Hand-over note after the visit to the toy distributor

The customer wants a remote-controlled toy robot with its own handset, for children of six and up: a policeman in human shape, with a visored helmet, a hand on one arm and a gun muzzle on the other. Neither hand has to grip or fire. They expect 100,000 sets a year.

**Play.** It drives and turns on smooth indoor floors at 0.15 m/s or more. It must look as if it walks, with the legs going forward by turns and the arms swinging along. It plays sounds, lights its eyes, stores short programs and reacts to a hand waved before its chest. The handset gives 27 commands, stop among them, from 3 m away in the same room.

**Posing.** A child sets head, visor and arms by hand, and they stay put. Least ranges: head 25° each way, visor 35°, arm swing 150°, arm spread 80°, elbow 80°.

**Size.** With its arms down, the robot stands no taller than 300 mm. The handset stays within 160 x 100 x 30 mm. Both together, with cells, weigh under 650 g.

**Power.** One hour of play on a charge. The robot charges from a 5 V USB lead with a Micro-B plug, whose body may be up to 10.6 x 8.5 mm. The handset takes two AA cells.

**Rough handling.** It must survive:
- a pull of 90 N on anything that can be gripped
- a twist of 0.34 N m on the head
- 0.6 N m against the end stops of hip, arm spread and elbow
- a push of 30 N on a sole, backward or sideways

**Safety.** EN 71 and EN 62115 apply. No cell may be reached without a tool, and the screws of the cell covers must stay on the covers.

Processes and suppliers are open.

## Design

**Walking without balancing**

The robot has to cover 0.15 m/s and look as if it walks. I settle on a thigh of 39 mm that swings 12° each way, so a step is 2 x 39 x sin 12° = 16 mm. Real steps would have to come nine times a second, each with the body shifted over one sole. That loses. Instead the robot rolls on wheels hidden in its boots, and the legs only follow. The program slows the two drives by turns, to no less than 0.13 m/s, so that one boot runs ahead of the other, which gives the shuffle.

A stiff leg from hip to sole would tilt an 88 mm boot by 12° and lift one end 18 mm, taking wheels or roller off the floor. So the thigh is the front bar of a parallelogram and a hidden link behind it is the rear bar. Shin and foot are one piece and the sole stays level.

**What holds the two legs together**

Both legs hang on two 5 mm steel rods held by one ABS block in the pelvis. A rocker joins the hip levers, so one leg goes back as the other comes forward.

A 30 N push on a sole sets the sizes:
- Link: 30 N x 81 mm / 9.8 mm (the shortest lever in the stride) = 250 N. The acetal bar of 7.6 x 3.6 mm buckles at about π² x 2700 x 28 / 39² = 490 N.
- Rods: a sideways push gives 30 N x 120 mm = 3.6 N m. If one rod took it all, that is 3600 / 12.3 mm³ = 293 MPa. I use boron steel, hardened and tempered.
- Rocker: if the other foot is held, 30 x 39 / 15 = 78 N reaches its end, and its arm sees 57 MPa. Acetal yields at about 65 MPa, so it has little to spare. The block's post, on which the rocker turns, takes the force of both ends 6.5 mm above the web. At 6 mm it would see 156 x 6.5 / 21 mm³ = 48 MPa, more than the 45 MPa or so at which ABS yields. So it is 7 mm thick: 156 x 6.5 / 34 mm³ = 30 MPa.

The stride ends where the link's sleeve meets the ends of a slot in the thigh. At 13.5 mm from the hip, 0.6 N m is 45 N there, and a 30 N push on a sole makes it 30 x 39 / 13.5 = 87 N.

**A drive in each boot**

Motors in the chest would need shafts through hip and knee, and would raise the centre of mass. With a motor in each boot, only a pair of wires crosses the joints.

A 130-size motor gives 0.7 mN m at 8000 rpm. Four spur stages (8:24, 10:24, 10:26, 10:26) make 48.7:1:
- Speed: 8000 / 48.7 = 164 rpm, which on 20 mm tyres is 0.17 m/s.
- Push: 0.7 x 48.7 x 0.65 = 22 mN m, or 2.2 N a boot. Rolling a 480 g robot with a drag of a tenth of its weight takes 0.5 N, so one boot can push alone.

The stalled axle carries 30 mN m, which is 4.6 N on a last-stage tooth. The gears are acetal on steel pins, in a closed acetal case that also grips the motor. An idler roller stands 53 mm ahead of the axle. Skids at toe and heel, 0.6 mm off the floor, catch a lean.

**Arms that swing and can be forced**

A pin on each hip lever runs in a forked crank under the shoulder, so the arms need no motors. A rigid crank would let the arm swing only as far as the stride moves it, about 28° in all, and the brief asks for 150°. The crank therefore drives the shoulder hub through an O-ring clutch that slips over 180°.

Shoulder spread, elbow, neck and visor use squeezed O-rings too. The 2 mm cords in the arms sit in 1.55 mm gaps, a squeeze of 22%. Stops in the mouldings end every range, so the wires in the neck cannot be wound up.

**Shells that open where the joints lie**

A left and right torso would put a seam through chest and button. I part it front and back, through the shoulder and neck axes, so finished arms and head are laid into half bores and closed in. Limbs part lengthwise, with screws on the less visible side or under trim.

At 100,000 sets a year the plastic pieces are injection moulded; the gears alone come to a million. Shells and trim are ABS, visor and face smoked PC, running pieces acetal, tyres TPE. Shell walls are mostly 1.7 mm. Skins lean 1.5°, and edges where the mould's halves shut on each other lean 3°. In the large shells one spigot locates, one slot aligns, and the remaining sockets are wide enough for shrinkage. Contacts are stamped, and rods and axles are cut from steel wire and knurled.

**Signals and supply**

Radio would reach past the room, but sensing a hand would then need its own parts. Infrared does both with one receiver: two emitters beside it light the hand. A black shroud gives each its own cell, so they do not dazzle the receiver directly.

Three AAA nickel cells would weigh about 36 g and be 10.5 mm thick. A protected lithium pouch of 0.5 Ah would weigh 12 g and be 5 mm thick, but at about 1 A it lasts only 30 minutes. I take one of 1 Ah, which weighs 24 g and measures 37 x 30 x 10 mm. It is about as thick as the nickel cells, but still some 12 g lighter, and lies in a bay 11 mm deep in the back. The charger gives 0.25 A, so a full charge takes over 4 hours, and it watches the cell's temperature. The robot's supply is off while USB is plugged in. The motor bridge limits each motor to 0.51 A.

One pair of wires runs down each leg close to the pivots, wedged between posts. Two pairs pass the 10.6 mm bore of the neck.

**A handset 27 mm deep**

Twenty-seven separate switches would be 2.7 million a year to place. One silicone mat with carbon pills closes printed contacts on the board instead. The AA cells lie side by side behind that board. From door to key tops it measures 26.8 mm.

**Bought parts**

Motors, pouch cell, AA cells, speaker, switch, infrared parts, O-rings, dowel pins, key pills, the rocker's washer, the cell's plug and foam pad, tapping screws and the waisted door screws are bought.

**Assembly and service**

1. Build the gearboxes, then each leg open in its outer halves, with the motor lead in its posts.
2. Push both legs onto the rods of the hip block.
3. Build arms, head and handset.
4. Fit button and boards, then lay the chest face down as the nest. Lay in the legs, hook each arm on its lever, lay in the head and screw on the back.
5. Plug in the cell, shut its door, and fit visor and ear caps.

The cell is changed through its door. Six screws open the torso.

**Check against the brief**

- Volume: not shown. Every made piece has a series process, but mould cavities, cycle times and assembly time for 100,000 sets a year have to be worked out. Not costed.
- Height: met with the arms down, 271 mm, and about 273 mm with the visor up. A raised hand can reach about 300 mm.
- Handset: met, about 141 x 85 x 27 mm.
- Mass: the budget is 545 g and a sum of the pieces gives about 583 g. Both are under 650 g; to be weighed.
- Speed: 0.17 m/s by calculation with both drives running, but not shown on a nearly empty cell. The shuffle is slower. If one boot rested while the other ran, the mean would be 0.17 / 2 = 0.085 m/s, a miss. So the program slows each drive by turns, to no less than 0.13 m/s, for a mean of (0.17 + 0.13) / 2 = 0.15 m/s. That only just reaches the brief's figure, so it must be timed on a nearly empty cell; if it falls short, the gearing must be faster.
- Turning: open. The force that it takes to scrub tyres and rollers over the floor must be worked out, then tried on the floor.
- Walking look: the linkage gives 16 mm steps with swinging arms; the shuffle is to be tested with the drives slowed by turns.
- Ranges: met. Head 30° each way, visor 40°, arm swing 180°, spread 90°, elbow 90°.
- Holding a pose: to be tested.
- Commands: met, 27 keys. Sounds, eyes, programs, the 3 m range and the hand sensing: to be tested.
- One hour of play: not certain in non-stop driving, and to be tested. At about 1 A, 1 Ah lasts 1 / 1 = 1 hour, where 0.5 Ah would last 30 minutes. That leaves nothing to spare, so the current must be measured before the mould for the bay is cut. Unless it is clearly under 1 A, both cell and bay must be bigger.
- USB: the window of 11.4 x 9.3 mm passes the plug's 10.6 x 8.5 mm, but the socket behind it isn't in the model yet.
- AA cells: met. Two of 14.5 mm at a pitch of 15 mm take 29.5 of the bay's 30.4 mm.
- 90 N pull: on the back handle each of two screws carries 45 N over 3.4 mm of full thread, 1.8 MPa. Glued trim, head, arms and legs are to be tested. The shoulder discs are only snapped in and can be prised off, so the hold of their barbs must be worked out too.
- Head twist: 340 / 9.3 mm = 37 N on a stop lug of 6 x 1.3 mm, 5 MPa in shear; to be tested.
- 0.6 N m at the stops: to be tested.
- 30 N at a sole: link (250 of 490 N) and rods (293 MPa, where boron steel of class 8.8 yields at about 640) have margin. If the other foot is held meanwhile, the rocker's post sees 30 of 45 MPa, and its arm 57 of 65 MPa, which is little to spare; to be tested, and the arm made thicker if it yields.
- Cell covers: met, screwed, with captive screws.
- EN 71 and EN 62115: to be tested.

I accept some weak spots. Play in the leg pivots lets the torso pitch by an estimated 2.5°. Nothing measures wheel speed, so it may not run dead straight. The low skids will drag on carpet. No joint is sealed against dust.

design.py (build123d, millimetres) builds the pieces and their assembly, and ends with product, the parts list, where each made piece names the folder of its shop programs. Its other words: bodies: what moves as one, the first standing still; joins: how the copies of a body hold; joints: a tree, each at 0 in the pose drawn; stops: copies that meet at the end of a range; loops: pins that close a linkage; couples: gears, screws, belts and cables; followers: pushed along until they touch; rolls: how it runs on the floor; cables: drawn only; order: each copy with the way it comes from, and how far; show: about six seconds of the product at work; along: threaded on before the wire is fixed; beside: lies by the product; yearly: how many are made in a year; spec: the ratings, loads, sizes and flows of such a product; drives: what moves each axis; tools: tool points with their payload. Part 1 of 4:

FILE: design.py
"""Remote-controlled toy robot with its handset. X is the robot's left, -Y its front, Z up."""

import math
from functools import cache

from build123d import *


# ---------------------------------------------------------------- sizes

# Mouldings
WALL, RIB, TRIM = 1.7, 1.6, 1.3
DRAFT, PIN_DRAFT, SHELL_DRAFT, SHUT_DRAFT = 0.8, 0.6, 1.5, 3  # degrees; the last on the edges of deep openings, where the mould's halves shut on each other
CORNER_R, ROOT_R = WALL / 2, 0.6  # inside corners between walls; roots of ribs that bear a joint
PLAY, PIVOT_PLAY, SEAT = 0.25, 0.12, 0.05  # running clearance on a diameter; the same in the legs' pivots, which keep the torso upright; gap under a trim piece
GROOVE_W, GROOVE_DEEP, RELIEF = 0.7, 0.4, 0.7
PEG_D, PEG_L, PEG_PLAY = 2.6, 3.5, 0.06  # pegs of the trim, cemented in
FLOAT = 0.25  # how far a peg or spigot may lie off its place in a slot or a wide socket, as the two pieces shrink
GATE_SINK = 0.5  # depth of the dimples, flats and notches that keep the stubs of gates from rubbing
LEAD, FUNNEL = 0.3, 0.6  # lead-in chamfers; those of forks, half bores and the link's sleeve

# Self-cutting screws 2.3 x 8 with pan heads, pilot 0.8 d
SCREW_D, SCREW_L, SCREW_HEAD_D, SCREW_HEAD_H = 2.3, 8, 4.4, 1.9
PILOT_D, PILOT_MAX, CLEAR_D, WIDE_CLEAR_D = 1.85, 17, 2.6, 2.8
BOSS_D, SPIGOT, SOCKET_D, WELL_D, WELL_OD, HEAD_SEAT = 4.2, 1.2, 4.3, 4.9, 7, 2.8

# Captive screws of the two doors: the thread is run once through a narrow neck in the door, and the waist then slides in that neck
DOOR_SCREW_L, DOOR_THREAD_L, SCREW_PITCH, WAIST_D, SUNK_HEAD_D = 12, 4.6, 0.9, 1.7, 4.6
DOOR_NECK_D, DOOR_STUD_D, DOOR_BOSS_D = 1.9, 3.8, 5.4

# Friction rings of the joints that are set by hand: O-rings squeezed by a fifth to a quarter, 70 Shore A in the arms and 50 in the head
RING_ID, NECK_RING_ID, ARM_CORD, ARM_GAP, HEAD_CORD, HEAD_GAP = 7, 16, 2, 1.55, 1.5, 1.2
RING_RAMP = (1.2, 0.45)  # length and rise of the lead-in by which the deck rides onto the neck's ring

# Axes
LEG_X, HIP_Y, HIP_Z, KNEE_Z = 38, -4, 120, 81
THIGH_L = HIP_Z - KNEE_Z
SHOULDER_X, SHOULDER_Z, UPPER_ARM_L = 60, 190, 33
NECK_Z, EAR_Z = 214, 241.5

STRIDE, STRIDE_MAX = 8, 12
ARM_SWING, ARM_SPREAD, ARM_BEND = (-13, 14), (20, 10), (74, 85)  # left, right: forward, outward, at the elbow
SWING_BACK, SPREAD_MAX, ELBOW_MAX, NECK_TURN, VISOR_LIFT = 45, 90, 90, 30, 40


def centred(*rows):
    """Rows (v, half width, depth, fullness of flank, of crown) of a body that is alike on both sides of u = 0."""
    return tuple((v, -half, half, *rest) for v, half, *rest in rows)


def paired(*rows):
    """Front and back rows from (v, half width, front depth, flank, crown, back depth, flank, crown)."""
    return centred(*(r[:5] for r in rows)), centred(*(r[:2] + r[5:] for r in rows))


def sided(*rows):
    """Outer and inner rows from (v, u from, u to, outer depth, inner depth, flank, crown)."""
    return tuple(r[:4] + r[5:] for r in rows), tuple(r[:3] + r[4:] for r in rows)


def pairs(*places):
    """Each place and its twin across u = 0."""
    return [(way * u, v) for u, v in places for way in ((1, -1) if u else (1,))]


def toward(start, length, angle):
    """The place at a length and an angle from another."""
    return start[0] + length * math.cos(math.radians(angle)), start[1] + length * math.sin(math.radians(angle))


# Boot: y from the knee, z from the floor. Calf and heel are one moulding; the ankle disc is a relief.
BOOT = (
    (2, -22, 10, 8, .8, .8),
    (2, -36, 28, 19, .8, .8),
    (2, -44, 39, 27, .82, .82),
    (9, -46, 42, 28.5, .82, .82),
    (21, -46, 42, 29.5, .8, .8),
    (31, -41, 38, 26, .8, .75),
    (38, -30, 32, 22, .75, .7),
    (42, -21, 29, 19, .75, .7),
    (51, -20, 25, 18, .75, .7),
    (66, -23, 20, 17, .75, .7),
    (78, -22, 17, 15.5, .85, .8),
    (88, -22, 17, 15.5, .85, .8),
    (97, -22, 17, 15.5, .85, .8),
    (97, -15, 10, 9, .85, .8),
    (97, -7, 2, 4, .85, .8))
KNEE_CAP = (
    (56, -19, -17, 2, .7, .7),
    (56, -22, -14, 5, .7, .7),
    (61, -25, -12, 9, .7, .7),
    (67, -25.5, -12, 9, .7, .7),
    (73, -25, -12, 9, .7, .7),
    (77, -23, -14, 5, .7, .7),
    (77, -20, -17, 2, .7, .7))
KNEE = (0, KNEE_Z)
BOOT_MOUTH = [(-27, 84), (-7.5, 84, 1), (-6, 88.5, 4), (7.5, 88.5, 7), (7.5, 77.7, 1.5), (24, 77.7), (24, 102), (-27, 102)]
KNEE_STUD_D, KNEE_STUD_W = 7, 18.3
ANKLE, ANKLE_R, ANKLE_W = (9, 35), 13, 24.5
ANKLE_LINES = [[(2.5, 34), (9.5, 41.5)], [(6.5, 33.5), (12.5, 40)], [(10.5, 33), (15, 37.8)]]
CALF_LINES = [[(9, z), (28, z + 3)] for z in (51, 55, 59)]
HEEL_CUP = [(-3, 5, 1), (48, 5), (48, 24), (-3, 24, 1)]
TOE_BAND_W = 12
TOE_BAND = [[(-50, 7), (-38, 7), (-38, 18.5), (-50, 18.5)], [(-50, 20), (-38, 20), (-38, 23), (-50, 23)], [(-50, 24.5), (-36, 24.5), (-36, 27.5), (-50, 27.5)],
            [(-46, 31), (-34, 27), (-30, 30), (-36, 40)], [(-34.5, 41), (-28.5, 31), (-24, 34), (-29, 42)]]
STRAP_SEAM = [(-24, 7), (-24, 29), (-21, 32), (-7, 32)]
STRAP_RIBS, STRAP_PITCH, STRAP_Z = 5, 3, (11, 28)
ARCH = (-22, -1, 4.5)  # from, to, height
SKIDS, SKID_Z, SKID_W = [(-42, -37.5), (35, 38)], 0.6, 4.5  # from and to, ground clearance, half width
SHIN_DIMPLES, DIMPLE_D = [(-15, 56), (-15, 49)], 3.4
BOOT_SCREWS = [(-39, 13), (-14, 48), (18, 46)]
ARMOUR = [(-30, 85), (-9, 85, 2), (-4, 88, 2), (4, 86, 2), (7, 74, 3), (9, 65, 4), (-4, 61.5, 20), (-18.5, 59, 2), (-18.5, 46, 2), (-10.5, 39.5, 1.5),
          (-13.5, 33.5, 1.5), (-22.5, 40.5, 6), (-30, 43.5)]
ARMOUR_EAR_R, ARMOUR_PEG = 9.5, (-6, 68)
ARMOUR_WINDOW = [(5, 55.4, 5), (10, 66, 16), (6.3, 77.6, 6)]  # x, z

# Foot drive: y, z in the boot; x across it
TYRE_D, WHEEL_D, WHEEL_X, WHEEL_W = 20, 15, 16.8, 4.5
AXLE, AXLE_D = (22, TYRE_D / 2), 2
ROLLER_D, ROLLER_W, ROLLER_PIN_D, ROLLER_PIN_L = 10, 12, 2, 20
ROLLER = (-31, ROLLER_D / 2)
MODULE, PRESSURE_ANGLE, SHIFT, BACKLASH = 0.5, 20, 0.3, 0.08
STAGES = [(8, 24), (10, 24), (10, 26), (10, 26)]  # pinion, wheel; from the motor
STAGE_ANGLES = [180, 190, 160, 135]  # from each wheel to its pinion
RATIO = math.prod(wheel / pinion for pinion, wheel in STAGES)
SHAFTS = [AXLE]  # motor, three pins, axle
for teeth, angle in zip(STAGES[::-1], STAGE_ANGLES[::-1]):
    SHAFTS.insert(0, toward(SHAFTS[0], MODULE * sum(teeth) / 2, angle))
GEAR_X, GEAR_W, LAST_GEAR_W, GEAR_STEP, GEAR_BOSS_D = 4.3, 2, 2.8, 2.4, 3.3
GEAR_GATES, GATE_DIMPLE_D = [toward((0, 0), 3.4, angle) for angle in (60, 180, 300)], 1.8  # a wheel's pin gates lie in dimples of its flat side
AXLE_FLOAT = 0.2  # the axle's end play each way
GEAR_PIN_D, GEAR_PIN_L, GEAR_PIN_X = 1.5, 10, (2.6, 4.2, 5.7)  # they lie loose between case and lid; the motor shuts the first one's hole
MOTOR_X, CASE_FLOOR_X, CASE_RIM_X, CASE_LID_X, CASE_WALL, CASE_CORNER_R = 2.5, 3.8, 14.7, 16.4, 1.2, 0.7
CASE = [(13.3, 1.3, 6), (30.7, 1.3, 8), (30.7, 19, 5), (25, 28.5, 3), (-21.5, 28.5, 3), (-21.5, 7.5, 3), (11, 7.5, 1)]
CASE_SCREWS = [(-18.6, 25.6), (-18.6, 10.4), (24.2, 24.6)]
CASE_STUDS, CASE_STUD_D, CASE_STUD_X = [(-22.6, 18), (13, 29.6)], 4, 19.8
MOTOR_D, MOTOR_FLATS, MOTOR_L, MOTOR_SHAFT_D, MOTOR_SHAFT_L, MOTOR_BOSS_D, MOTOR_CUP_L = 20.1, 15.1, 25, 2, 9, 6.1, 10  # size 130
MOTOR_CAP_L, MOTOR_BOSS_H, MOTOR_TAB_L, MOTOR_TAB_PITCH, MOTOR_CORNER_R, PINION_W = 5, 1.6, 3, 13.2, 1.2, 5
MOTOR_SHAFT_FLAT, PINION_GRIP = 1.7, 0.02  # the flat drives the pinion, so a light press will do: 25 MPa in its rim
MOTOR_STOP_W = MOTOR_L + MOTOR_TAB_L / 2 - MOTOR_X + 0.25  # a ring in the boot keeps the motor in its cup
MOTOR_RPM, MOTOR_NM, MOTOR_STALL_NM, GEAR_EFFICIENCY = 8000, 0.0007, 0.00095, 0.65  # running at 0.4 A, and stalled at the H-bridge's limit of 0.51 A

# Thigh: y and z from the hip
THIGH_OUTER, THIGH_INNER = sided(
    (-54, -3, 1, 3, 3, .7, .7),
    (-54, -8, 6, 8, 8, .7, .7),
    (-53, -15, 11, 12.5, 12.5, .75, .75),
    (-42, -17, 15, 12.5, 12.5, .75, .75),
    (-32, -17, 15.5, 12.5, 12.5, .7, .7),
    (-20, -19, 18, 14, 19, .7, .7),
    (-5, -19, 19, 15, 19, .7, .7),
    (6, -15, 14, 12, 12, .65, .65),
    (12, -9, 7, 7, 6, .6, .6),
    (12, -5, 3, 4, 4, .6, .6),
    (12, -3, 1, 2, 2, .6, .6))
THIGH_MOUTH = [(-21, -43), (-7, -43, 1), (-5, -46.5, 4), (7, -46.5, 7), (7, -39.5, 1.5), (19, -38.5), (19, -58), (-21, -58)]
THIGH_SCREW = (-11, -32)
HIP_BOSS_D, HIP_WELL_D, HIP_FLOOR_W, HIP_SEAT_W = 13.4, 9.6, 8, 9.8  # under the pad the hip screw draws both halves onto their lever
KNEE_HOLLOW = (-24, 4.4)  # top and half width of the opening in which the link swings
THIGH_WIRE, WIRE_WINDOW = (-3.5, -11.2), (3.5, 2.8)  # half sizes; it passes the motor lead's PH plug of 5.8 x 4.5
THIGH_CLIP, BOOT_CLIP, CHEST_CLIPS, CLIP_POST_D = (-6, -22), (-5, 56), pairs((14.8, 146)), 2.4  # pairs of posts that wedge a motor lead
THIGH_CLIP_W, BOOT_CLIP_W, CHEST_CLIP_W = 4, 7, 17  # where the posts end
THIGH_PAD = [(-11.5, -20, 6), (10, -20, 6), (10, -2, 20), (5.5, 9, 4), (-8.5, 9, 4), (-12, -2, 20)]
THIGH_PAD_DOME = ((14, -1, -7), (60, 12, 16), 2.2)  # centre, half sizes, height
THIGH_PEGS = [(-1, -17), (-1, -10.8)]

# Leg linkage
LINK = (11.5, -7)  # the link's pins, from hip and knee
ROD_D, ROD_GRIP, ROD_SEAT, HIP_ROD_L, LINK_ROD_L, KNEE_PIN_D, KNEE_PIN_L = 5, 0.06, 2.5, 75, 84, 4, 20
SLOT_STOP_W = (17.7, 11.2)  # where the lower and the upper end of the thigh's slot meet the link's sleeve
LINK_EYE_D, LINK_EYE_W, LINK_W, LINK_T, LINK_SLEEVE_W = 8, 10, 8, 3.6, 17.7  # the upper eye is a sleeve that reaches out through the thigh's slot
SQUARE, SQUARE_R, SQUARE_X, HIP_LAND = 7.8, 2, 28, 5  # the lever's drive square, with the hip rod inside it; the length that bears on the rod
SLEEVE_D, LEVER_DISC_D, LEVER_X, LEVER_T, LEVER_L, LEVER_PIN_D = 11, 14.5, 8.3, 2.5, 39, 4
FORK_X, INNER_FORK_X, FORK_T, FORK_Z = 16.8, LEVER_X + LEVER_T + 0.4, 1.8, (110, 129)  # ribs of the pelvis that bear the levers and the link rod next to the thighs
LINK_FORK_Z = (104, 125)  # the link rod's forks stiffen the back wall beside the leg openings
ROCKER_UP, ROCKER_T, ROCKER_BALL_D, ROCKER_PIVOT_D = 15, 3, 3.8, 4.4
ROCKER_ARM = LEVER_X + LEVER_T / 2
BLOCK_PEG_D, BLOCK_FRONT, BLOCK_BACK = 4, (12, [125, 112]), (10, [121])  # the hip block's faces from the seam, and its pegs' heights
BLOCK_WEB_T, BLOCK_BOSS_W, BLOCK_CORE_D = 2.4, 10, 3.6  # one boss, cored out in the middle, holds both rods parallel
CRANK_X, CRANK_T, CRANK_COLLAR, CRANK_EYE_D, CRANK_L = 17, 2.5, 2.8, 14, 36
HUB_D, HUB_SQUARE, HUB_FLANGE_X, HUB_FLANGE_T, CLUTCH_TURN, CLUTCH_KEY = 10.5, 12.5, 38.2, 2.4, 180, 40
CAP_D, CAP_SQUARE, CAP_SOCKET, CAP_T = 12, 4.6, 1.4, 2.8  # the clutch cap is keyed, so that its screw carries no torque
WASHER_D, WASHER_BORE, WASHER_T = 9, 3.2, 0.8  # ISO 7093 M3

# Torso: x from the middle, z from the floor
TORSO_FRONT, TORSO_BACK = paired(
    (100, 3, 3, .6, .6, 3, .6, .6),
    (100, 10, 11, .6, .6, 9, .6, .6),
    (104, 20, 23, .6, .6, 18, .6, .7),
    (114, 26, 28, .6, .6, 22, .6, .75),
    (128, 31, 28, .6, .6, 23, .6, .75),
    (136, 30, 28, .6, .6, 22, .6, .75),
    (142, 24, 30, .65, .6, 22, .65, .8),
    (150, 27, 35, .6, .55, 26, .65, .85),
    (161, 33, 40, .6, .5, 29, .65, .9),
    (174, 42, 43, .6, .45, 30, .65, .9),
    (187, 43, 41, .7, .45, 30, .7, .85),
    (201, 43, 36, .7, .5, 29, .7, .8),
    (211, 37, 27, .6, .55, 27, .6, .7),
    (220, 28, 16, .6, .6, 23, .6, .6),
    (222, 17, 8, .6, .6, 13, .6, .6),
    (222, 6, 3, .6, .6, 4, .6, .6))
TORSO_SIDE = 43.2
TORSO_SCREWS = pairs((30, 204), (29, 168), (18, 133))
LEG_CUT = [(18.9, 95), (18.9, 122, 6), (24, 135), (40, 135), (40, 95)]  # how far in the opening for a leg reaches
LEG_ARCH_FRONT = [(-2, 132.3), (10.5, 131.3, 7), (16.5, 123, 20), (18.8, 114, 6), (18.8, 100), (-2, 98)]  # its edge from the side: from the seam, height
LEG_ARCH_BACK = [(-2, 132.3), (10, 131.3, 6), (14.7, 124, 15), (16.3, 114, 6), (16.3, 100), (-2, 98)]
FLANK, FLANK_DEEP = [(47, 174.5), (34, 173, 10), (25, 166, 10), (18.5, 147, 2), (17.5, 141, 1), (47, 139)], 1.1
CHEST_BARS = [(11, 164.8), (13, 208.4)]  # half length, height
CHEST_LINES = [[(17.2, 147.4), (10.5, 144), (8.4, 135)], [(10, 131.5), (10, 119.5), (15.5, 109)]]
CHEST_TAB = [(16.6, 141), (9.5, 133.3), (5, 131)]
CHEST_V = [(16.9, 180.5), (9.2, 159.5)]  # the collar's edge runs on to the button
NECK_WELL_R, NECK_D, NECK_FLANGE_D, NECK_LUG = 21, 14, 21, (3, 12.5)  # the lug's half width and reach
CHEST_BOSS, CHEST_BOSS_D, CHEST_BOSS_H, CHEST_RING_D, CHEST_RING_W, CHEST_PLUG_D = (0, 183.7), 14, 2.8, 20, 41.8, 11.5
EMITTERS, EMITTER_HOLE_D = pairs((10, 172.5)), 5.8
RECEIVER, RECEIVER_HOLE = (0, 171.5), [(3.4, 173.3, 0.6), (2.6, 169.2, 2.2)]
BUTTON, BUTTON_Z, BUTTON_PROUD = [(8.9, 159.8, 0.8), (5.6, 152, 8), (0, 148, 4)], 155.5, 0.8
COLLAR_FRONT = [(8, 198.3, 9), (15.5, 207, 14), (20, 214.5, 10), (20, 228), (35, 228), (33.5, 214.5, 6), (26, 202, 30), (17, 179.7, 1)]
COLLAR_BACK = [(17, 212.5, 4), (24, 197, 2), (30, 197, 2), (33.5, 214.5, 6), (35, 228), (20, 228), (19, 217.5, 3)]
COLLAR_T, COLLAR_FRONT_PEGS, COLLAR_BACK_PEGS = 1.7, pairs((15, 186), (21.5, 205)), pairs((23.5, 208))
HANDLE_Z, HANDLE_H, HANDLE_X, HANDLE_W, HANDLE_T = 207, 6, 11.5, (27.4, 45), 4.6  # its feet and its reach from the seam

# Inside the torso
BEARING_RIB = (7, 8)  # the channel that bears a shoulder hub: its flanges' length, its half height
BOARD_T, MAIN_BOARD_W, CHARGE_BOARD_W = 1.6, 25.5, 12  # the boards' seats from the seam
MAIN_BOARD, MAIN_BOARD_Z, MAIN_BOARD_SCREWS = [(21, 201, 2), (21, 174, 2), (16.5, 161, 2), (9.5, 148.2, 2)], 175, [(0, 196.5), (0, 164.6)]
MOTOR_SOCKETS, CELL_SOCKET, HEAD_SOCKET, SOCKET_PITCH, WIRE_D = pairs((12, 166.5)), (9, 197), (-16, 189), 2, 0.8
LED_D, LED_L, LED_FLANGE_D, LEAD_D, LEAD_PITCH, LEAD_HOLE_D = 5, 8.6, 5.8, 0.5, 2.54, 0.9
EMITTER_W, RECEIVER_W, RECEIVER_SIZE, RECEIVER_PAD_UP = 29.5, 34.5, (6, 6.9, 2.8), 5.5
SHROUD_WALL, SHROUD_PLAY = 1, 0.1  # a black cell for the receiver and for each emitter, from the board to the chest
CHARGE_BOARD, CHARGE_BOARD_Z, USB_WINDOW = (13.5, 14), 139, (5.7, 4.65)  # half sizes; the window takes the largest Micro-B plug body of the USB standard, 10.6 x 8.5
CHARGE_BOARD_SCREWS, USB_PORT, CHARGE_LAMP, CELL_PADS, LOAD_PADS = pairs((9.8, 134)), (0, 131), (0, 138.5), (7.5, 146), (-8.5, 150.5)
SWITCH_W, SWITCH_BODY_H, SWITCH_H, SWITCH_TRAVEL, PLUNGER_D, BUTTON_PLAY = 6, 3.5, 5, 0.25, 3.5, 0.3
CELL_SIZE, CELL_Z, FOAM_SIZE, PLUG_SIZE, PLUG = (37, 30, 10), 173.5, (25, 20, 1.6), (11, 7.6, 4), (-4, 194.3)
BAY, BAY_FLOOR_W, BAY_DOOR_W, DOOR_T = (19.5, 151, 198.5), 17.5, 28.6, 1.6
BAY_SCREWS, BAY_WIRE, BAY_WINDOW = [(-16.7, 153.8), (16.7, 195.7)], (7.6, 194.3), (4.5, 2.7)  # half sizes; the window passes the cell's socket

# Head: z from the ears
HELMET_FRONT, HELMET_BACK = paired(
    (-27, 5, 5, .55, .55, 5, .55, .55),
    (-27, 13, 13, .55, .55, 13, .55, .55),
    (-27, 19, 19, .55, .55, 19, .55, .55),
    (-19, 21, 23, .55, .55, 21, .55, .55),
    (-7, 25, 27, .55, .55, 27, .55, .55),
    (7, 25, 27, .55, .55, 28, .55, .55),
    (19, 21, 22, .55, .55, 23, .55, .55),
    (28.5, 11, 12, .55, .55, 12, .55, .55),
    (28.5, 5, 5, .55, .55, 5, .55, .55),
    (28.5, 2, 2, .55, .55, 2, .55, .55))
HELMET_RIM_Z, HELMET_SCREWS = -23.5, pairs((0, 21), (17, -14))
CREST, CREST_H = (9, 13.5), 0.5  # the band over the crown: half width, and where it begins
FACE = [(17.5, 9, 3), (16, -8, 8), (12, -17, 2), (6.5, -18, 1), (4.5, -14, 1)]
VISOR = centred(
    (-39, 3, 5, .55, .5),
    (-39, 10, 14, .55, .5),
    (-31, 21, 29, .55, .45),
    (-13, 28, 36, .55, .42),
    (6, 29, 37, .55, .42),
    (21, 25, 30, .55, .45),
    (33, 12, 14, .55, .55),
    (33, 4, 4, .55, .55))
VISOR_T, VISOR_EDGE = 1.5, [(8, 13.5, 30), (22, 8.3, 12), (32, 8.3), (32, -8.3), (24, -8.3, 5), (12.5, -20, 30), (4.5, -27.2, 8)]
EAR_X, EAR_BOSS_R, EAR_RING_R, EAR_RING_T, EAR_CAP_D, EAR_CAP_H, EAR_STEM_L = 25.9, 7.4, 10.4, 2.8, 15.6, 1.9, 4
EAR_ROOM, EAR_PLAY, EAR_SEAT = 0.2, 0.1, (5.5, 1)  # from the visor's ear to the helmet, and to the cap; radius and depth of its seat for the friction ring
VISOR_STOP, VISOR_STOP_H = (5.5, 7.2, 16), 1.2  # the stop lug under the ear cap: radii and half angle
SPEAKER_D, SPEAKER_H, SPEAKER_W, GRILLE_D, GRILLE_PITCH = 28, 5, 19.5, 2, 4.2
SPEAKER_PADS = (1.4, 8.9, 3.7)  # its solder pads: from the middle across and down, and behind the rim
EYE_BOARD, EYE_BOARD_W, EYE_BOARD_POST, EYES, EYE_PADS = (14, -6, 18), 12, (0, 14), pairs((8.5, 0)), (0, -3)

# Shoulder: x and z from the spread axis of the left arm
SHOULDER = (
    (-17, -3, 3, 4, .95, .95),
    (-17, -7, 7, 13, .95, .95),
    (-14, -14, 13, 17, .95, .95),
    (-5, -17, 17, 17, .95, .95),
    (6, -16.5, 16, 17, .95, .95),
    (13, -17, 16.5, 17, .95, .95),
    (20, -16, 19.5, 16.5, .92, .95),
    (24.5, -9, 19.5, 14, .9, .9),
    (24.5, -3, 13, 7, .85, .85),
    (24.5, 2, 8, 2, .8, .8))
SHOULDER_PAD, SHOULDER_PAD_D, SHOULDER_PAD_Z = (2.5, 0), 17, 25.4
SHOULDER_BOSS_R, SHOULDER_BOSS_W, SHOULDER_PEGS = 15.8, 19.5, [(-7, 18.5), (10, 17)]
DISC_D, DISC_H, DISC_PLUG_D, DISC_PLUG_L, DISC_SLANT = 18.5, 2.6, 14.5, 0.5, 30
SNAP_W, SNAP_T, SNAP_L, SNAP_BARB = 4, 1, 4.8, 0.4  # a disc's two legs; the barbs have ramps behind, so that it can be prised off the screw
TRUNNION_D, TRUNNION_X = 18.5, 36.5
DRUM_R, DRUM_W, DRUM_GROOVES = 14.4, 11.5, (4.5, 7.5)
ARM_BLOCK, ARM_SHANK, ARM_SCREW = (9.5, 10.5, -22), (7.5, 8.6), (0, -15)  # half sizes across and fore and aft; the block's lower end
LUG_W, LUG_R = 3.9, 7  # half the elbow's fork, and the lug that turns in it

# Forearms: z from the elbow, with the arm hanging
GUN_WRIST_Z, WRIST_Z = -58, -54
GUN_FOREARM = centred(
    (GUN_WRIST_Z, 4, 4, .55, .55),
    (GUN_WRIST_Z, 9, 9, .55, .55),
    (GUN_WRIST_Z, 13, 13, .55, .55),
    (-50, 16, 15, .6, .6),
    (-34, 18, 18, .6, .6),
    (-19, 17, 18, .6, .6),
    (-10, 13, 13, .6, .6),
    (-10, 8, 8, .55, .55),
    (-10, 6, 6, .55, .55),
    (-10, 3, 3, .55, .55))
HAND_FOREARM = centred(
    (WRIST_Z, 4, 4, .55, .55),
    (WRIST_Z, 9, 9, .55, .55),
    (WRIST_Z, 13, 13, .55, .55),
    (-46, 15, 14, .6, .6),
    (-33, 17, 16, .6, .6),
    (-20, 15, 15, .6, .6),
    (-11, 12, 11, .6, .6),
    (-10, 8, 8, .55, .55),
    (-10, 6, 6, .55, .55),
    (-10, 3, 3, .55, .55))
CUFF_Z, WRIST_NECK, WRIST_FLANGE, HAND_TURN = -48.5, 10, 14, 30  # the neck is a hexagon
GUN_SCREWS, HAND_SCREWS = [(11, -25), (7, -47)], [(9, -25), (9, -45)]  # on the inner side, clear of the cemented covers
GUN_COVER, GUN_COVER_DOME = [(8, -26, 9), (12, -42, 25), (8.5, -57, 2)], ((0, -17, -41), (12, 14, 18), 1.6)
CUFF_COVER, CUFF_COVER_DOME = [(8, -23, 7), (9.5, -36, 30), (9, -47, 1)], ((0, -16, -35), (11, 14, 16), 0.3)
COVER_PEGS, KNOB, KNOB_D, KNOB_W = [(0, -33), (0, -40)], (0, -28), 5, 19
OVAL, OVAL_DOME, OVAL_PEGS = [(6.5, -17.5, 4), (8, -28, 20), (4, -39, 4)], ((17, 0, -27), (40, 8, 12), 2), [(0, -20.5), (0, -33.5)]
MUZZLE_D, MUZZLE_L, MUZZLE_BORE = 24, 9, 7
POD_BASE_X, POD_RING_Z, POD_PEGS = 6, -29, pairs((5, -34))
POD = centred(
    (-52, 3, 12, .8, .55),
    (-52, 6, 17, .85, .55),
    (-52, 9, 19.5, .85, .55),
    (-44, 11.5, 21.5, .8, .55),
    (-32, 13, 22, .8, .55),
    (-22, 10.5, 19, .8, .55),
    (-17, 7, 14, .7, .55),
    (-17, 4, 9, .7, .55),
    (-17, 2, 5, .7, .55))
BARREL_X, BARREL_D, BARREL_CIRCLE, BARREL_L, BARREL_STEM_D, BARREL_STEM_L = 18.3, 6.6, 3.3, 9.5, 7, 3
PALM = centred(
    (-77, 3, 3, .7, .7),
    (-77, 8, 6, .7, .7),
    (-74, 11, 10, .7, .65),
    (-66, 12.5, 12.5, .7, .6),
    (-58, 11, 12, .7, .6),
    (-54.3, 9, 10, .7, .6),
    (-54.3, 6, 7, .7, .6),
    (-54.3, 2, 3, .7, .6))
PALM_X, FINGER_D, FINGER_PITCH, FINGER_WEB, FINGER_BEND, FINGER_CURL, KNUCKLE = -3, 4.6, 4.9, 2, 14, 64, (2.5, -67)
THUMB, THUMB_D = ((PALM_X, -9, -58.5), (PALM_X, -16, -70)), 5.4

# Handset: x from its middle, z from the floor; it stands on its horns beside the robot
HANDSET_AT, HANDSET_TURN, HANDSET_FRONT_W, HANDSET_BACK_W, HANDSET_BEVEL = (134, -96.5), -52, 12, 13.5, 4.5
HANDSET = [(27, 81.5, 6), (35, 84.5, 8), (48, 82.5, 10), (57, 74, 12), (63.5, 33, 30), (70.5, 15.5, 3), (62, 0, 3), (44, 0, 3), (32, 11, 4)]
HANDSET_FACE = [(26, 78.5, 6), (35, 79.5, 8), (45, 79, 6), (51, 74, 6), (57.5, 33, 30), (63, 17, 3), (57.5, 6, 3), (46, 6, 3), (34, 14, 4)]
HANDSET_LINES = [[(66, 38.5), (55.5, 38.5), (51.5, 31), (51.5, 21.5), (58, 17.5), (62, 21.5), (72, 21.5)], [(53, 56.5), (64, 56.5)], [(48.5, 76), (56, 81)], [(26, 77.5), (33, 88)]]
HANDSET_SLOTS = [([(37.5, 14.5), (43.5, 22.5)], 3.6), ([(43.5, 9.5), (47, 14)], 2.6), ([(44, 71.5), (46.3, 74)], 1.2), ([(46.3, 68.8), (48.6, 71.3)], 1.2)]  # line, width
HANDSET_SCREWS, HANDSET_CORNER_R = pairs((54, 13), (49.5, 72)), 1.5  # the radius lies inside its bevel
SURROUND = [(14, 70.5, 1), (17.5, 75.6, 1), (32.5, 75.6, 1), (35.5, 70.8, 1), (43, 67, 1), (43, 50, 1), (39, 46.8, 0.6), (44, 45, 1), (44, 25.5, 2), (30, 25.5, 0.6), (30, 17.5, 2)]
CLUSTER, CLUSTER_STEP, MODE_KEY = (25.5, 59), (11.5, 10), 10
ARROW_KEY = [(6, 3.5), (9.6, 0.4), (5, -3.5)]
DEMO_KEY = [(6.6, 66.8), (8.4, 60.8), (7.4, 59.2)]
PROGRAM_KEY = [(6.5, 57.2), (7.8, 55.5), (7.8, 51.6), (0, 48.3)]
STOP_KEY, STOP_Z = [(6, 3.2), (9, 0), (6, -3.2)], 31.2
KEY_SIZE, KEY_PITCH, KEY_ROWS = (12.5, 6.2), 14.2, [(39.6, (0, 1, 2)), (31.2, (1, 2)), (22.8, (0, 1))]
KEY_BOARD_W, MAT_T, KEY_TOP_W, KEY_TRAVEL, PILL_D, PILL_T = 8, 1.1, 13.3, 0.8, 4, 0.5
SKIRT, SKIRT_T, MAT_VENT = 0.8, 0.3, (1, 0.3)  # a key's skirt runs as far out as down, and snaps through at 1.9 N in 45 Shore A; the air channels under the mat
MAT_RIM, MAT_POSTS = (-0.5, 1.1), pairs((12, 46.5), (12, 31.2), (34.5, 45.5))  # where the surround holds the mat down
KEY_BOARD, KEY_BOARD_PEGS, KEY_BOARD_POSTS = [(45.5, 76.5, 3), (45.5, 67, 1), (50, 64, 1), (50, 21, 2), (33, 15.5, 2)], pairs((47.3, 47)), pairs((38, 66), (38, 27), (12, 66), (12, 45), (12, 27))
AA_D, AA_L, AA_PITCH, AA_Z, AA_W = 14.3, 50.3, 15, 41, 4.4  # AA cells, IEC R6
AA_BAY, AA_DOOR_SCREWS = (28.2, 15.2), [(0, 22.5), (0, 59.5)]
CONTACT_T, CONTACT_BAR, CONTACT_TONGUE, CONTACT_HOLE = 0.3, (12, 3), (9.4, 9), 1.5
TAB_W, TAB_LAP, TAB_TIP_R, TAB_BEND_R, TAB_SLOT = 3, 2.5, 0.8, 0.3, (0.8, 3.6)  # each tongue's tab passes a slot in the bay's floor, and is bent over behind it
EMBOSS, CLIP_PROUD = (2, 0.8), 1.3  # the clips keep the flat end of a reversed cell off the emboss
SPRING_WIRE, SPRING_D, SPRING_COILS, SPRING_FREE = 0.4, 4.6, 5, 9.5  # 2.5 to 3.4 N on cells of 49.2 to 50.5
SENDER_Z, SENDER_PAD_Z, KEY_BOARD_PADS = 74.6, 72, (39.5, 73.4)

# ---------------------------------------------------------------- moulded shapes


def blend(rows, t):
    """The point at t (0 to 1) of the smooth curve that the rows guide: a clamped cubic B-spline."""
    spans = len(rows) - 3
    knots = [0] * 3 + list(range(spans + 1)) + [spans] * 3
    s = t * spans
    k = min(max(int(s), 0), spans - 1)
    near = list(rows[k:k + 4])
    for level in (1, 2, 3):
        for i in range(3, level - 1, -1):
            share = (s - knots[k + i]) / (knots[k + i + 4 - level] - knots[k + i])
            near[i] = [a + share * (b - a) for a, b in zip(near[i - 1], near[i])]
    return near[3]


def arch(row, s):
    """The point at s (0 to 2) of a row's section, from one rim over the crown to the other."""
    along, low, high, depth, flank, crown = row
    t = 1 - abs(1 - s)
    b1, b2, b3 = 3 * t * (1 - t) ** 2, 3 * t * t * (1 - t), t ** 3
    across = math.copysign(1 - b3 - b2 * (1 - crown), s - 1)
    return Vector((low + high) / 2 + across * (high - low) / 2, along, depth * (b1 * flank + b2 + b3))


def rounded(points, grow=0.0):
    """A closed wire through corners (u, v) or (u, v, radius), moved outward by grow."""
    spots = [Vector(*p[:2]) for p in points]
    sense = math.copysign(1, sum(a.cross(b).Z for a, b in zip(spots, spots[1:] + spots[:1])))
    corners = []
    for i, point in enumerate(points):
        come, go = (spots[i] - spots[i - 1]).normalized(), (spots[(i + 1) % len(spots)] - spots[i]).normalized()
        turn = math.atan2(come.cross(go).Z, come.dot(go)) * sense
        out = (come + go).normalized().cross(Vector(0, 0, sense))
        tip = spots[i] + out * (grow / math.cos(turn / 2))
        radius = max(point[2] + math.copysign(1, turn) * grow, 0.1) if len(point) > 2 else 0
        back = radius * abs(math.tan(turn / 2))
        corners.append((tip - come * back, tip - out * math.copysign(radius / math.cos(turn / 2) - radius, turn), tip + go * back, radius))
    edges = []
    for (start, middle, end, radius), following in zip(corners, corners[1:] + corners[:1]):
        if radius:
            edges.append(Edge.make_three_point_arc(start, middle, end))
        edges.append(Edge.make_line(end, following[0]))
    return Wire(edges)


def both_sides(points):
    """A whole outline from its +u half."""
    return list(points) + [(-p[0], *p[1:]) for p in reversed(points) if p[0]]


def flipped(points):
    """An outline on the other side of u = 0."""
    return [(-p[0], *p[1:]) for p in points]


def oblong(u0, u1, v0, v1, radius=None):
    return [(u, v, radius) if radius else (u, v) for u, v in ((u0, v0), (u1, v0), (u1, v1), (u0, v1))]


class Half:
    """One side of a parting plane. Places are (u, v) in the plane and w away from it; all shapes have draft."""

    def __init__(self, plane, way=1):
        self.plane, self.way = plane, way
        self.pull = plane.z_dir * way

    def at(self, u, v, w=0):
        return self.plane.from_local_coords((u, v, self.way * w))

    def level(self, w):
        return self.plane.offset(self.way * w)

    def seat(self, at, w):
        """Where a piece stands whose z points away from the parting, and whose y is v."""
        return Plane(self.at(*at, w), x_dir=self.plane.y_dir.cross(self.pull), z_dir=self.pull).location

    @cache
    def skin(self, rows, grow=0.0, swell=None):
        """A sculpted half body, grown outward by grow. A row is (v, u from, u to, depth, fullness of flank, of crown).

        swell: (centre, half sizes, height) of a dome on it.
        """
        count, step, lean = 4 * (len(rows) - 3), 1e-3, math.tan(math.radians(SHELL_DRAFT))

        def spot(t, s):
            row = blend(rows, t)
            along = arch(blend(rows, min(t + step, 1)), s) - arch(blend(rows, max(t - step, 0)), s)
            normal = (arch(row, min(s + step, 2)) - arch(row, max(s - step, 0))).cross(along).normalized()
            if t in (0, 1):
                normal = Vector(0, 2 * t - 1, 0)
            if s in (0, 2):
                normal = Vector(normal.X, normal.Y, 0).normalized()
            point, dome = arch(row, s), 0
            if swell:
                spread = sum(((p - c) / r) ** 2 for p, c, r in zip(self.at(*point), *swell[:2]))
                dome = swell[2] * math.log1p(math.exp(4 * (1 - spread))) / 4 if 0 < t < 1 else 0
            return self.at(*(point + normal * (grow + dome - point.Z * lean)))

        dome = Face.make_surface_from_array_of_points([[spot(i / count, j / 12) for j in range(25)] for i in range(count + 1)], tol=0.01, min_deg=3, max_deg=3)
        rims = sorted(dome.edges(), key=lambda e: abs(self.plane.to_local_coords(e @ 0.5).Z))
        chords = [Edge.make_line(e @ 0, e @ 1) for e in rims[2:]]
        caps = [Face(Wire([e, chord])) for e, chord in zip(rims[2:], chords)]
        return Solid(Shell([dome, *caps, Face(Wire(rims[:2] + chords))]))

    def only(self, shape):
        """What lies on this side of a shape."""
        return shape & self.prism(oblong(-300, 300, -300, 300), 0, 100, draft=0)

    def wedge(self, shape, u0, u1, v0, v1):
        """What lies on this side of a shape, between faces that have draft."""
        return shape & self.prism(oblong(u0, u1, v0, v1), 0, 30, draft=PIN_DRAFT)

    def prism(self, outline, start, end, grow=0.0, draft=DRAFT):
        """An outline drawn from w = start to w = end, narrowing as it goes."""
        less = abs(end - start) * math.tan(math.radians(draft))
        return Solid.make_loft([self.level(start) * rounded(outline, grow), self.level(end) * rounded(outline, grow - less)], ruled=True)

    def opening(self, outline, end, true_at, grow=0.0):
        """An opening in the seam, whose edges lean for the mould's halves to shut on. It has the outline's size at w = true_at."""
        return self.prism(outline, -1, end, grow + (true_at + 1) * math.tan(math.radians(SHUT_DRAFT)), SHUT_DRAFT)

    def turned(self, at, profile):
        """A profile of (radius, w) revolved about the pull."""
        return Solid.revolve(Face(Wire.make_polygon([self.at(at[0] + r, at[1], w) for r, w in profile])), 360, Axis(self.at(*at), self.pull))

    def pin(self, at, d, start, end, draft=PIN_DRAFT, lead=0.0):
        """A round boss or hole of diameter d at w = start, narrowing to w = end; lead flares (+) or chamfers (-) its start."""
        r, way = d / 2, math.copysign(1, end - start)
        mouth = [(r + lead, start), (r, start + way * abs(lead))] if lead else [(r, start)]
        return self.turned(at, [(0, start), *mouth, (r - abs(end - start) * math.tan(math.radians(draft)), end), (0, end)])


FRONT, BACK = Half(Plane.XZ), Half(Plane.XZ, -1)  # u = x, v = z
OUTER, INNER = Half(Plane.YZ), Half(Plane.YZ, -1)  # u = y, v = z; as on the left limbs
UP, DOWN = Half(Plane.XY), Half(Plane.XY, -1)  # u = x, v = y
REACH = 48  # beyond the deepest shell
STANDING, HANGING = (Align.CENTER, Align.CENTER, Align.MIN), (Align.CENTER, Align.CENTER, Align.MAX)


def stroke(points, width):
    """The outline of a line of that width."""
    spots = [Vector(*p) for p in points]
    ways = [(b - a).normalized() for a, b in zip(spots, spots[1:])]
    outs = [(a + b).cross(Vector(0, 0, 1)) * (width / 2 / (1 + a.dot(b))) for a, b in zip(ways[:1] + ways, ways + ways[-1:])]
    return [(p.X, p.Y) for p in [s + o for s, o in zip(spots, outs)] + [s - o for s, o in zip(spots[::-1], outs[::-1])]]


def slot_toward(first, at, d):
    """The outline of a hole that is drawn out along the line to the first hole of its pattern."""
    angle = math.degrees(math.atan2(first[1] - at[1], first[0] - at[0]))
    return [(*corner, d / 2 - 0.05) for corner in stroke([toward(at, way * (d / 2 + FLOAT), angle) for way in (1, -1)], d)]


def eased(solid, toward_end, radius=CORNER_R):
    """A room or a body with the edges of one end rounded."""
    return solid.fillet(radius, solid.faces().sort_by(Axis((0, 0, 0), toward_end))[-1].edges())


def rooted(room, ribs):
    """The inside of a shell less ribs that stand free on its wall, with a radius at their roots."""
    room = room.cut(*ribs).solid()
    return room.fillet(ROOT_R, [edge for root in room.faces().sort_by(SortBy.AREA)[-1].inner_wires() for edge in root.edges()])


def depth_at(side, rows, at, grow=0.0):
    """How far the skin stands from the parting at a place."""
    return max((point - side.at(*at)).dot(side.pull) for point, _ in side.skin(rows, grow).find_intersection_points(Axis(side.at(*at), side.pull)))


def raised(side, rows, height, shapes):
    """The layer on the skin that the shapes take in."""
    return [side.skin(rows, height) & shape for shape in shapes]


def sunk(side, rows, depth, outlines):
    """Cutters for grooves and panels of even depth in the skin."""
    return Compound([side.prism(outline, -1, REACH, draft=-PIN_DRAFT) for outline in outlines]).cut(side.skin(rows, -depth))


def column(side, at, d, top=0):
    """A boss that hangs from the wall down to w = top, where its diameter is d."""
    return side.pin(at, d, top, REACH, -PIN_DRAFT)


def spigot(side, at):
    """The end of a screw boss, which pilots the other half."""
    return side.turned(at, [(0, 0), (BOSS_D / 2, 0), (BOSS_D / 2, LEAD - SPIGOT), (BOSS_D / 2 - LEAD, -SPIGOT), (0, -SPIGOT)])


def pilot(side, rows, at, mouth=-SPIGOT):
    """The hole that a screw cuts its thread in, cored down to the wall."""
    return side.pin(at, PILOT_D, mouth, min(depth_at(side, rows, at, -WALL) - 0.2, mouth + PILOT_MAX), lead=0.15)


def well(side, at, socket_d=SOCKET_D, clear_d=CLEAR_D):
    """A screw's counterbore and clearance hole, with the socket for the spigot of the other half."""
    r, flare = socket_d / 2, (REACH - HEAD_SEAT) * math.tan(math.radians(PIN_DRAFT))
    mouth = [(0, 0), (r + 0.2, 0), (r, LEAD), (r, SPIGOT), (clear_d / 2, SPIGOT)]
    return side.turned(at, [*mouth, (clear_d / 2, HEAD_SEAT), (WELL_D / 2, HEAD_SEAT), (WELL_D / 2 + flare, REACH), (0, REACH)])


def slotted_socket(side, first, at, d, start, end, draft=PIN_DRAFT):
    """A socket that points to the first one of its pattern, with a lead-in."""
    slot = slot_toward(first, at, d)
    return side.prism(slot, start, start + LEAD, grow=LEAD, draft=45).fuse(side.prism(slot, start + LEAD, end, draft=draft))


def spread_wells(side, places):
    """The wells of a large shell: the first socket locates the other half, the second is a slot that keeps it from turning, and the others are wide."""
    first, second, *others = places
    slotted = well(side, second, WIDE_CLEAR_D + 1, WIDE_CLEAR_D).fuse(slotted_socket(side, first, second, SOCKET_D, 0, SPIGOT, draft=0))
    return [well(side, first), slotted, *(well(side, at, SOCKET_D + 2 * FLOAT, WIDE_CLEAR_D) for at in others)]


def door_plate(outline, seat, screws):
    """A door that lies on w = seat. Under each countersink a stud locates it, and has the neck that keeps the screw."""
    top = seat + DOOR_T
    with BuildPart() as door:
        add(BACK.prism(outline, seat, top))
        add([BACK.pin(at, DOOR_STUD_D, seat - SPIGOT, seat, 0, lead=-LEAD) for at in screws])
        add([BACK.pin(at, DOOR_NECK_D, top, seat - SPIGOT, 0, lead=(SUNK_HEAD_D - DOOR_NECK_D) / 2) for at in screws], mode=Mode.SUBTRACT)
    return door.part


def door_floor(seat):
    """The w at which the pilot of a door screw ends."""
    return seat + DOOR_T - DOOR_SCREW_L - 0.8

def door_pilot(at, seat):
    """The socket for a door's stud, room for the undone thread, and the pilot."""
    r, start = DOOR_STUD_D / 2 + 0.08, seat + DOOR_T - DOOR_SCREW_L + DOOR_THREAD_L
    socket = [(0, seat + 0.1), (r, seat + 0.1), (r, seat - SPIGOT), (CLEAR_D / 2 + 0.05, seat - SPIGOT)]
    return BACK.turned(at, [*socket, (CLEAR_D / 2, start + LEAD), (PILOT_D / 2, start), (PILOT_D / 2 - 0.06, door_floor(seat)), (0, door_floor(seat))])


def about_place(at, half_sizes, radius):
    """An oblong about a place."""
    return oblong(at[0] - half_sizes[0], at[0] + half_sizes[0], at[1] - half_sizes[1], at[1] + half_sizes[1], radius)


def wire_clip(side, at, top, gap):
    """Two posts whose draft wedges a lead that runs along v."""
    return [side.pin((at[0] + way * (gap + CLIP_POST_D) / 2, at[1]), CLIP_POST_D, top, REACH, -PIN_DRAFT, lead=-LEAD) for way in (1, -1)]


def split_bore(way, at, d, start, end):
    """A bore across the torso's seam, with a lead-in at the mouth of each half."""
    (y, z), r = at, d / 2
    return way.pin(at, d, start, end, 0).fuse(way.prism([(y, z - r - FUNNEL), (y + 0.9 * r, z), (y, z + r + FUNNEL), (y - 0.9 * r, z)], start, end, draft=0))


def fork_rib(side, hand, x, heights, mouth, at, d):
    """A rib along y at x, from the wall to w = mouth, with a flared notch for the shaft at (y, z). hand: OUTER on the left, INNER on the right."""
    (y, z), r, into = at, d / 2, side.pull.Y
    half = [(y + into * r, r, r - 0.05), (into * (mouth + 2 * FUNNEL), r), (into * (mouth - 2 * FUNNEL), r + 2 * FUNNEL)]
    notch = [(u, z + v, *rest) for u, v, *rest in half] + [(u, z - v, *rest) for u, v, *rest in half[::-1]]
    return side.prism(oblong(hand.way * x, hand.way * (x + FORK_T), *heights, 0.5), mouth, REACH, draft=-0.5).cut(hand.prism(notch, x - 1, x + FORK_T + 1, draft=0))


def peg(side, rows, at):
    """A peg under a trim piece that lies on the skin."""
    top = depth_at(side, rows, at)
    return side.pin(at, PEG_D, top - PEG_L, top + 4, 0, lead=-LEAD)


def trim(side, rows, cap, pegs, less=()):
    """A coloured piece: its cap, hollowed to lie on the skin, with pegs under it."""
    with BuildPart() as piece:
        add(cap)
        add([side.skin(rows, SEAT), *less], mode=Mode.SUBTRACT)
        add([peg(side, rows, at) & side.skin(rows, 0.5) for at in pegs])
    return piece.part


def peg_boss(side, rows, at, slotted=False):
    return column(side, at, PEG_D + 2.2 + (2 * FLOAT if slotted else 0), depth_at(side, rows, at) - PEG_L)


def peg_hole(side, rows, at):
    top = depth_at(side, rows, at)
    return side.pin(at, PEG_D + PEG_PLAY, top - PEG_L - 1, top + 3, 0)


def spread_peg_holes(side, rows, places):
    """For pegs that stand far apart: one round hole, and slots that point to it, whose flanks take the cement."""
    first, *others = places
    tops = [depth_at(side, rows, at) for at in others]
    return [peg_hole(side, rows, first), *(side.prism(slot_toward(first, at, PEG_D + PEG_PLAY), top - PEG_L - 1, top + 3, draft=0) for at, top in zip(others, tops))]


def left_to_right(part):
    """The other hand of a piece."""
    return mirror(part, Plane.YZ)


# ---------------------------------------------------------------- legs

LINK_KNEE = (KNEE[0] + LINK[0], KNEE[1] + LINK[1])


def boot_openings(side):
    """The knee's mouth and the openings for wheels and roller."""
    return [side.prism(BOOT_MOUTH, -1, 20, grow=0.6, draft=SHUT_DRAFT),
            side.prism(oblong(AXLE[0] - 11, AXLE[0] + 11, -2, AXLE[1] + 0.5), -1, WHEEL_X + WHEEL_W + 1, grow=1.2, draft=SHUT_DRAFT),
            side.prism(oblong(ROLLER[0] - 5.7, ROLLER[0] + 5.7, -2, 4.6), -1, ROLLER_W / 2 + 0.4, grow=0.3, draft=SHUT_DRAFT)]


def boot_arch(side, grow=0.0):
    return side.prism(oblong(ARCH[0], ARCH[1], -4, ARCH[2], 1), -1, 32, grow=grow, draft=-DRAFT)


def boot_ankle(side, less=0.0):
    r, w = ANKLE_R - less, ANKLE_W - less
    return side.turned(ANKLE, [(0, 5), (r + 0.3, 5), (r, w - 4), (r - 3, w - 1), (r - 4.5, w - 0.8), (r - 5, w - 0.2), (0, w)])


def boot_half(side):
    screwed = side is INNER
    ribs = [oblong(u, u + GROOVE_W, *STRAP_Z) for u in (STRAP_SEAM[0][0] + STRAP_PITCH * (i + 1) for i in range(STRAP_RIBS))]
    posts = [column(side, at, WELL_OD if screwed else BOSS_D) for at in BOOT_SCREWS]
    posts += [column(side, KNEE, WELL_OD), column(side, LINK_KNEE, KNEE_PIN_D + 2.4, LINK_EYE_W / 2 + 0.2), peg_boss(side, BOOT, ARMOUR_PEG)]
    posts += [column(side, at, CASE_STUD_D + 2.2 + more, CASE_STUD_X - 3) for at, more in zip(CASE_STUDS, (0, 2 * FLOAT))] + [column(side, SHAFTS[0], MOTOR_BOSS_D, MOTOR_STOP_W)]
    posts += [side.prism(oblong(ROLLER[0] - 2, ROLLER[0] + 2, 1, ROLLER[1] + 2, 1.5), ROLLER_W / 2 + 0.4, 26, draft=-PIN_DRAFT), boot_arch(side, WALL)]
    posts += [] if screwed else wire_clip(side, BOOT_CLIP, BOOT_CLIP_W, 2.2 * WIRE_D)
    with BuildPart() as boot:
        add(side.skin(BOOT))
        add(sunk(side, BOOT, GROOVE_DEEP, [*(stroke(line, GROOVE_W) for line in [STRAP_SEAM, *CALF_LINES]), *ribs]), mode=Mode.SUBTRACT)
        add(raised(side, BOOT, RELIEF, [side.prism(pad, -1, TOE_BAND_W) for pad in TOE_BAND] + [side.prism(HEEL_CUP, -1, 32)]))
        add([side.skin(KNEE_CAP), boot_ankle(side), side.pin(KNEE, KNEE_STUD_D, KNEE_STUD_W, 12, 0, lead=-LEAD)])
        add([side.prism(oblong(*skid, SKID_Z, 5, 0.6), 0, SKID_W) for skid in SKIDS])
        add([boot_arch(side), *(side.prism(stroke(line, 1.2), ANKLE_W - 0.55, ANKLE_W + 1, draft=-10) for line in ANKLE_LINES)], mode=Mode.SUBTRACT)
        add(side.skin(BOOT, -WALL).fuse(boot_ankle(side, WALL + 0.6)).cut(*posts), mode=Mode.SUBTRACT)
        add(boot_openings(side), mode=Mode.SUBTRACT)
        holes = [side.pin(LINK_KNEE, KNEE_PIN_D + 0.1, LINK_EYE_W / 2 + 0.2, KNEE_PIN_L / 2 + 0.3, lead=LEAD), peg_hole(side, BOOT, ARMOUR_PEG),
                 side.pin(ROLLER, ROLLER_PIN_D + 0.1, ROLLER_W / 2 + 0.4, ROLLER_PIN_L / 2 + 0.3, lead=LEAD)]
        socket = CASE_STUD_D + 0.1, CASE_STUD_X - 3, CASE_STUD_X + 0.05
        holes += [side.pin(CASE_STUDS[0], *socket, 0, lead=LEAD), slotted_socket(side, *CASE_STUDS, *socket, draft=0)]
        holes += [side.pin(at, 2.4, CASE_STUD_X, depth_at(side, BOOT, at) - WALL) for at in CASE_STUDS] + [side.pin(SHAFTS[0], 3.6, MOTOR_STOP_W, depth_at(side, BOOT, SHAFTS[0]) - WALL)]
        holes += [side.pin(at, DIMPLE_D, depth_at(side, BOOT, at) - 0.3, 22, -3) for at in SHIN_DIMPLES[:1 if screwed else 2]]
        if screwed:
            holes += spread_wells(side, [KNEE, *BOOT_SCREWS])
        else:
            add([spigot(side, at) for at in BOOT_SCREWS + [KNEE]])
            holes += [pilot(side, BOOT, at) for at in BOOT_SCREWS + [KNEE]]
        add(holes, mode=Mode.SUBTRACT)
    return boot.part


@cache
def make_left_boot_outer():
    return boot_half(OUTER)


@cache
def make_left_boot_inner():
    return boot_half(INNER)


def make_right_boot_outer():
    return left_to_right(make_left_boot_outer())


def make_right_boot_inner():
    return left_to_right(make_left_boot_inner())


def armour_window():
    return FRONT.prism(both_sides(ARMOUR_WINDOW), 10, 30, draft=0)


@cache
def make_armour_left_half():
    r, w = ARMOUR_EAR_R, KNEE_STUD_W
    plate = OUTER.skin(BOOT, SEAT + TRIM) & OUTER.prism(ARMOUR, -1, 28, grow=0.2, draft=PIN_DRAFT)
    ear = OUTER.turned(KNEE, [(0, 11), (r + 0.1, 11), (r, w - 1.8), (r - 2.8, w - 0.4), (r - 4.5, w - 0.2), (0, w - 0.2)])
    return trim(OUTER, BOOT, plate.fuse(ear), [ARMOUR_PEG], [armour_window(), OUTER.pin(KNEE, KNEE_STUD_D + PEG_PLAY, 10, w + 1, 0)])


def make_armour_right_half():
    return left_to_right(make_armour_left_half())


def link_slot():
    """The slot in the thigh, open to the rear, whose ends stop the stride on the link's sleeve."""
    radius, middle, r = math.hypot(*LINK), math.degrees(math.atan2(LINK[1], LINK[0])), LINK_EYE_D / 2
    lean = math.tan(math.radians(SHUT_DRAFT)) - math.tan(math.radians(PIN_DRAFT))  # of the slot's ends against the sleeve
    low, high = (middle + way * (STRIDE_MAX + math.degrees(math.asin((r + 0.02 + w * lean) / radius))) for way, w in zip((-1, 1), SLOT_STOP_W))
    return [(*toward((0, 0), radius - r + 0.3, low), 2), (*toward((0, 0), radius + r + 1, low), 2), (radius + 2 * r, 2 * LINK[1]), toward((0, 0), radius + 2 * r, high), (*toward((0, 0), radius - r + 0.3, high), 2)]


def thigh_openings(side):
    """Those on the seam: the knee's mouth, its hollow, and the link's slot."""
    top, half = KNEE_HOLLOW
    hollow = side.opening(oblong(LINK[0] - 3, 22, -THIGH_L - 3, top), half, half)
    slot = side.opening(link_slot(), 24 if side is INNER else half, 0)
    return [side.opening(THIGH_MOUTH, 16, 12, grow=-0.1), hollow, slot]


def drive_square(side, start, end, grow):
    """From w = start to end in the thigh; it narrows from the lever's shoulder to its tip."""
    way = 1 if side is OUTER else -1
    square = oblong(-SQUARE / 2, SQUARE / 2, -SQUARE / 2, SQUARE / 2, SQUARE_R)
    return side.prism(square, start, end, grow - way * start * math.tan(math.radians(PIN_DRAFT)), way * PIN_DRAFT)


def thigh_half(side, rows):
    hip, shoulder = (0, 0), LEG_X - SQUARE_X
    posts = [column(side, hip, HIP_BOSS_D), column(side, THIGH_SCREW, WELL_OD if side is INNER else BOSS_D)]
    holes = [side.pin((0, -THIGH_L), WELL_OD + PLAY + PIVOT_PLAY, 5, 16, 0)]  # the boot's boss has grown by its draft
    if side is INNER:
        holes += [drive_square(side, 0, shoulder, 0.03), side.pin(hip, SLEEVE_D - 0.2, shoulder, 24, -PIN_DRAFT), well(side, THIGH_SCREW)]
        holes += [side.prism(about_place(THIGH_WIRE, WIRE_WINDOW, 0.8), 8, 24, draft=0)]
    else:
        posts += [*(peg_boss(side, rows, at) for at in THIGH_PEGS), *wire_clip(side, THIGH_CLIP, THIGH_CLIP_W, 2.2 * WIRE_D)]
        holes += [drive_square(side, 0, HIP_FLOOR_W, 0.03), side.pin(hip, CLEAR_D, HIP_FLOOR_W, HIP_SEAT_W, 0), side.pin(hip, HIP_WELL_D, HIP_SEAT_W, 24, -PIN_DRAFT)]
        holes += [pilot(side, rows, THIGH_SCREW), *(peg_hole(side, rows, at) for at in THIGH_PEGS)]
    with BuildPart() as thigh:
        add(side.skin(rows))
        add(side.skin(rows, -WALL).cut(*posts), mode=Mode.SUBTRACT)
        if side is OUTER:
            add(spigot(side, THIGH_SCREW))
        add(holes, mode=Mode.SUBTRACT)
        add(thigh_openings(side), mode=Mode.SUBTRACT)
    return thigh.part


@cache
def make_left_thigh_outer():
    return thigh_half(OUTER, THIGH_OUTER)


@cache
def make_left_thigh_inner():
    return thigh_half(INNER, THIGH_INNER)


def make_right_thigh_outer():
    return left_to_right(make_left_thigh_outer())


def make_right_thigh_inner():
    return left_to_right(make_left_thigh_inner())


@cache
def make_left_thigh_pad():
    return trim(OUTER, THIGH_OUTER, OUTER.skin(THIGH_OUTER, 0.9, THIGH_PAD_DOME) & OUTER.prism(THIGH_PAD, -1, 22, grow=0.2), THIGH_PEGS)


def make_right_thigh_pad():
    return left_to_right(make_left_thigh_pad())


def make_leg_link():
    """About its upper eye, with the sleeve toward -x; turned about, it is the right one."""
    top, knee, r, land = (0, 0), (0, -THIGH_L), (ROD_D + PIVOT_PLAY) / 2, LINK_W / 2
    mouth = r + (LINK_SLEEVE_W - land) * math.tan(math.radians(PIN_DRAFT))
    with BuildPart() as link:
        for side, length in ((OUTER, land), (INNER, LINK_SLEEVE_W)):
            add(side.prism(oblong(-LINK_T / 2, LINK_T / 2, -THIGH_L, 0), 0, LINK_W / 2 - 0.2))
            add([side.pin(top, LINK_EYE_D, 0, length), side.pin(knee, LINK_EYE_D, 0, LINK_EYE_W / 2)])
        add([side.pin(knee, KNEE_PIN_D + PIVOT_PLAY, LINK_EYE_W / 2, 0, 0, lead=LEAD) for side in (OUTER, INNER)], mode=Mode.SUBTRACT)
        add(INNER.turned(top, [(0, -land), (r, -land), (r, land), (mouth, LINK_SLEEVE_W - 2 * FUNNEL), (mouth + FUNNEL, LINK_SLEEVE_W), (0, LINK_SLEEVE_W)]), mode=Mode.SUBTRACT)
    return link.part
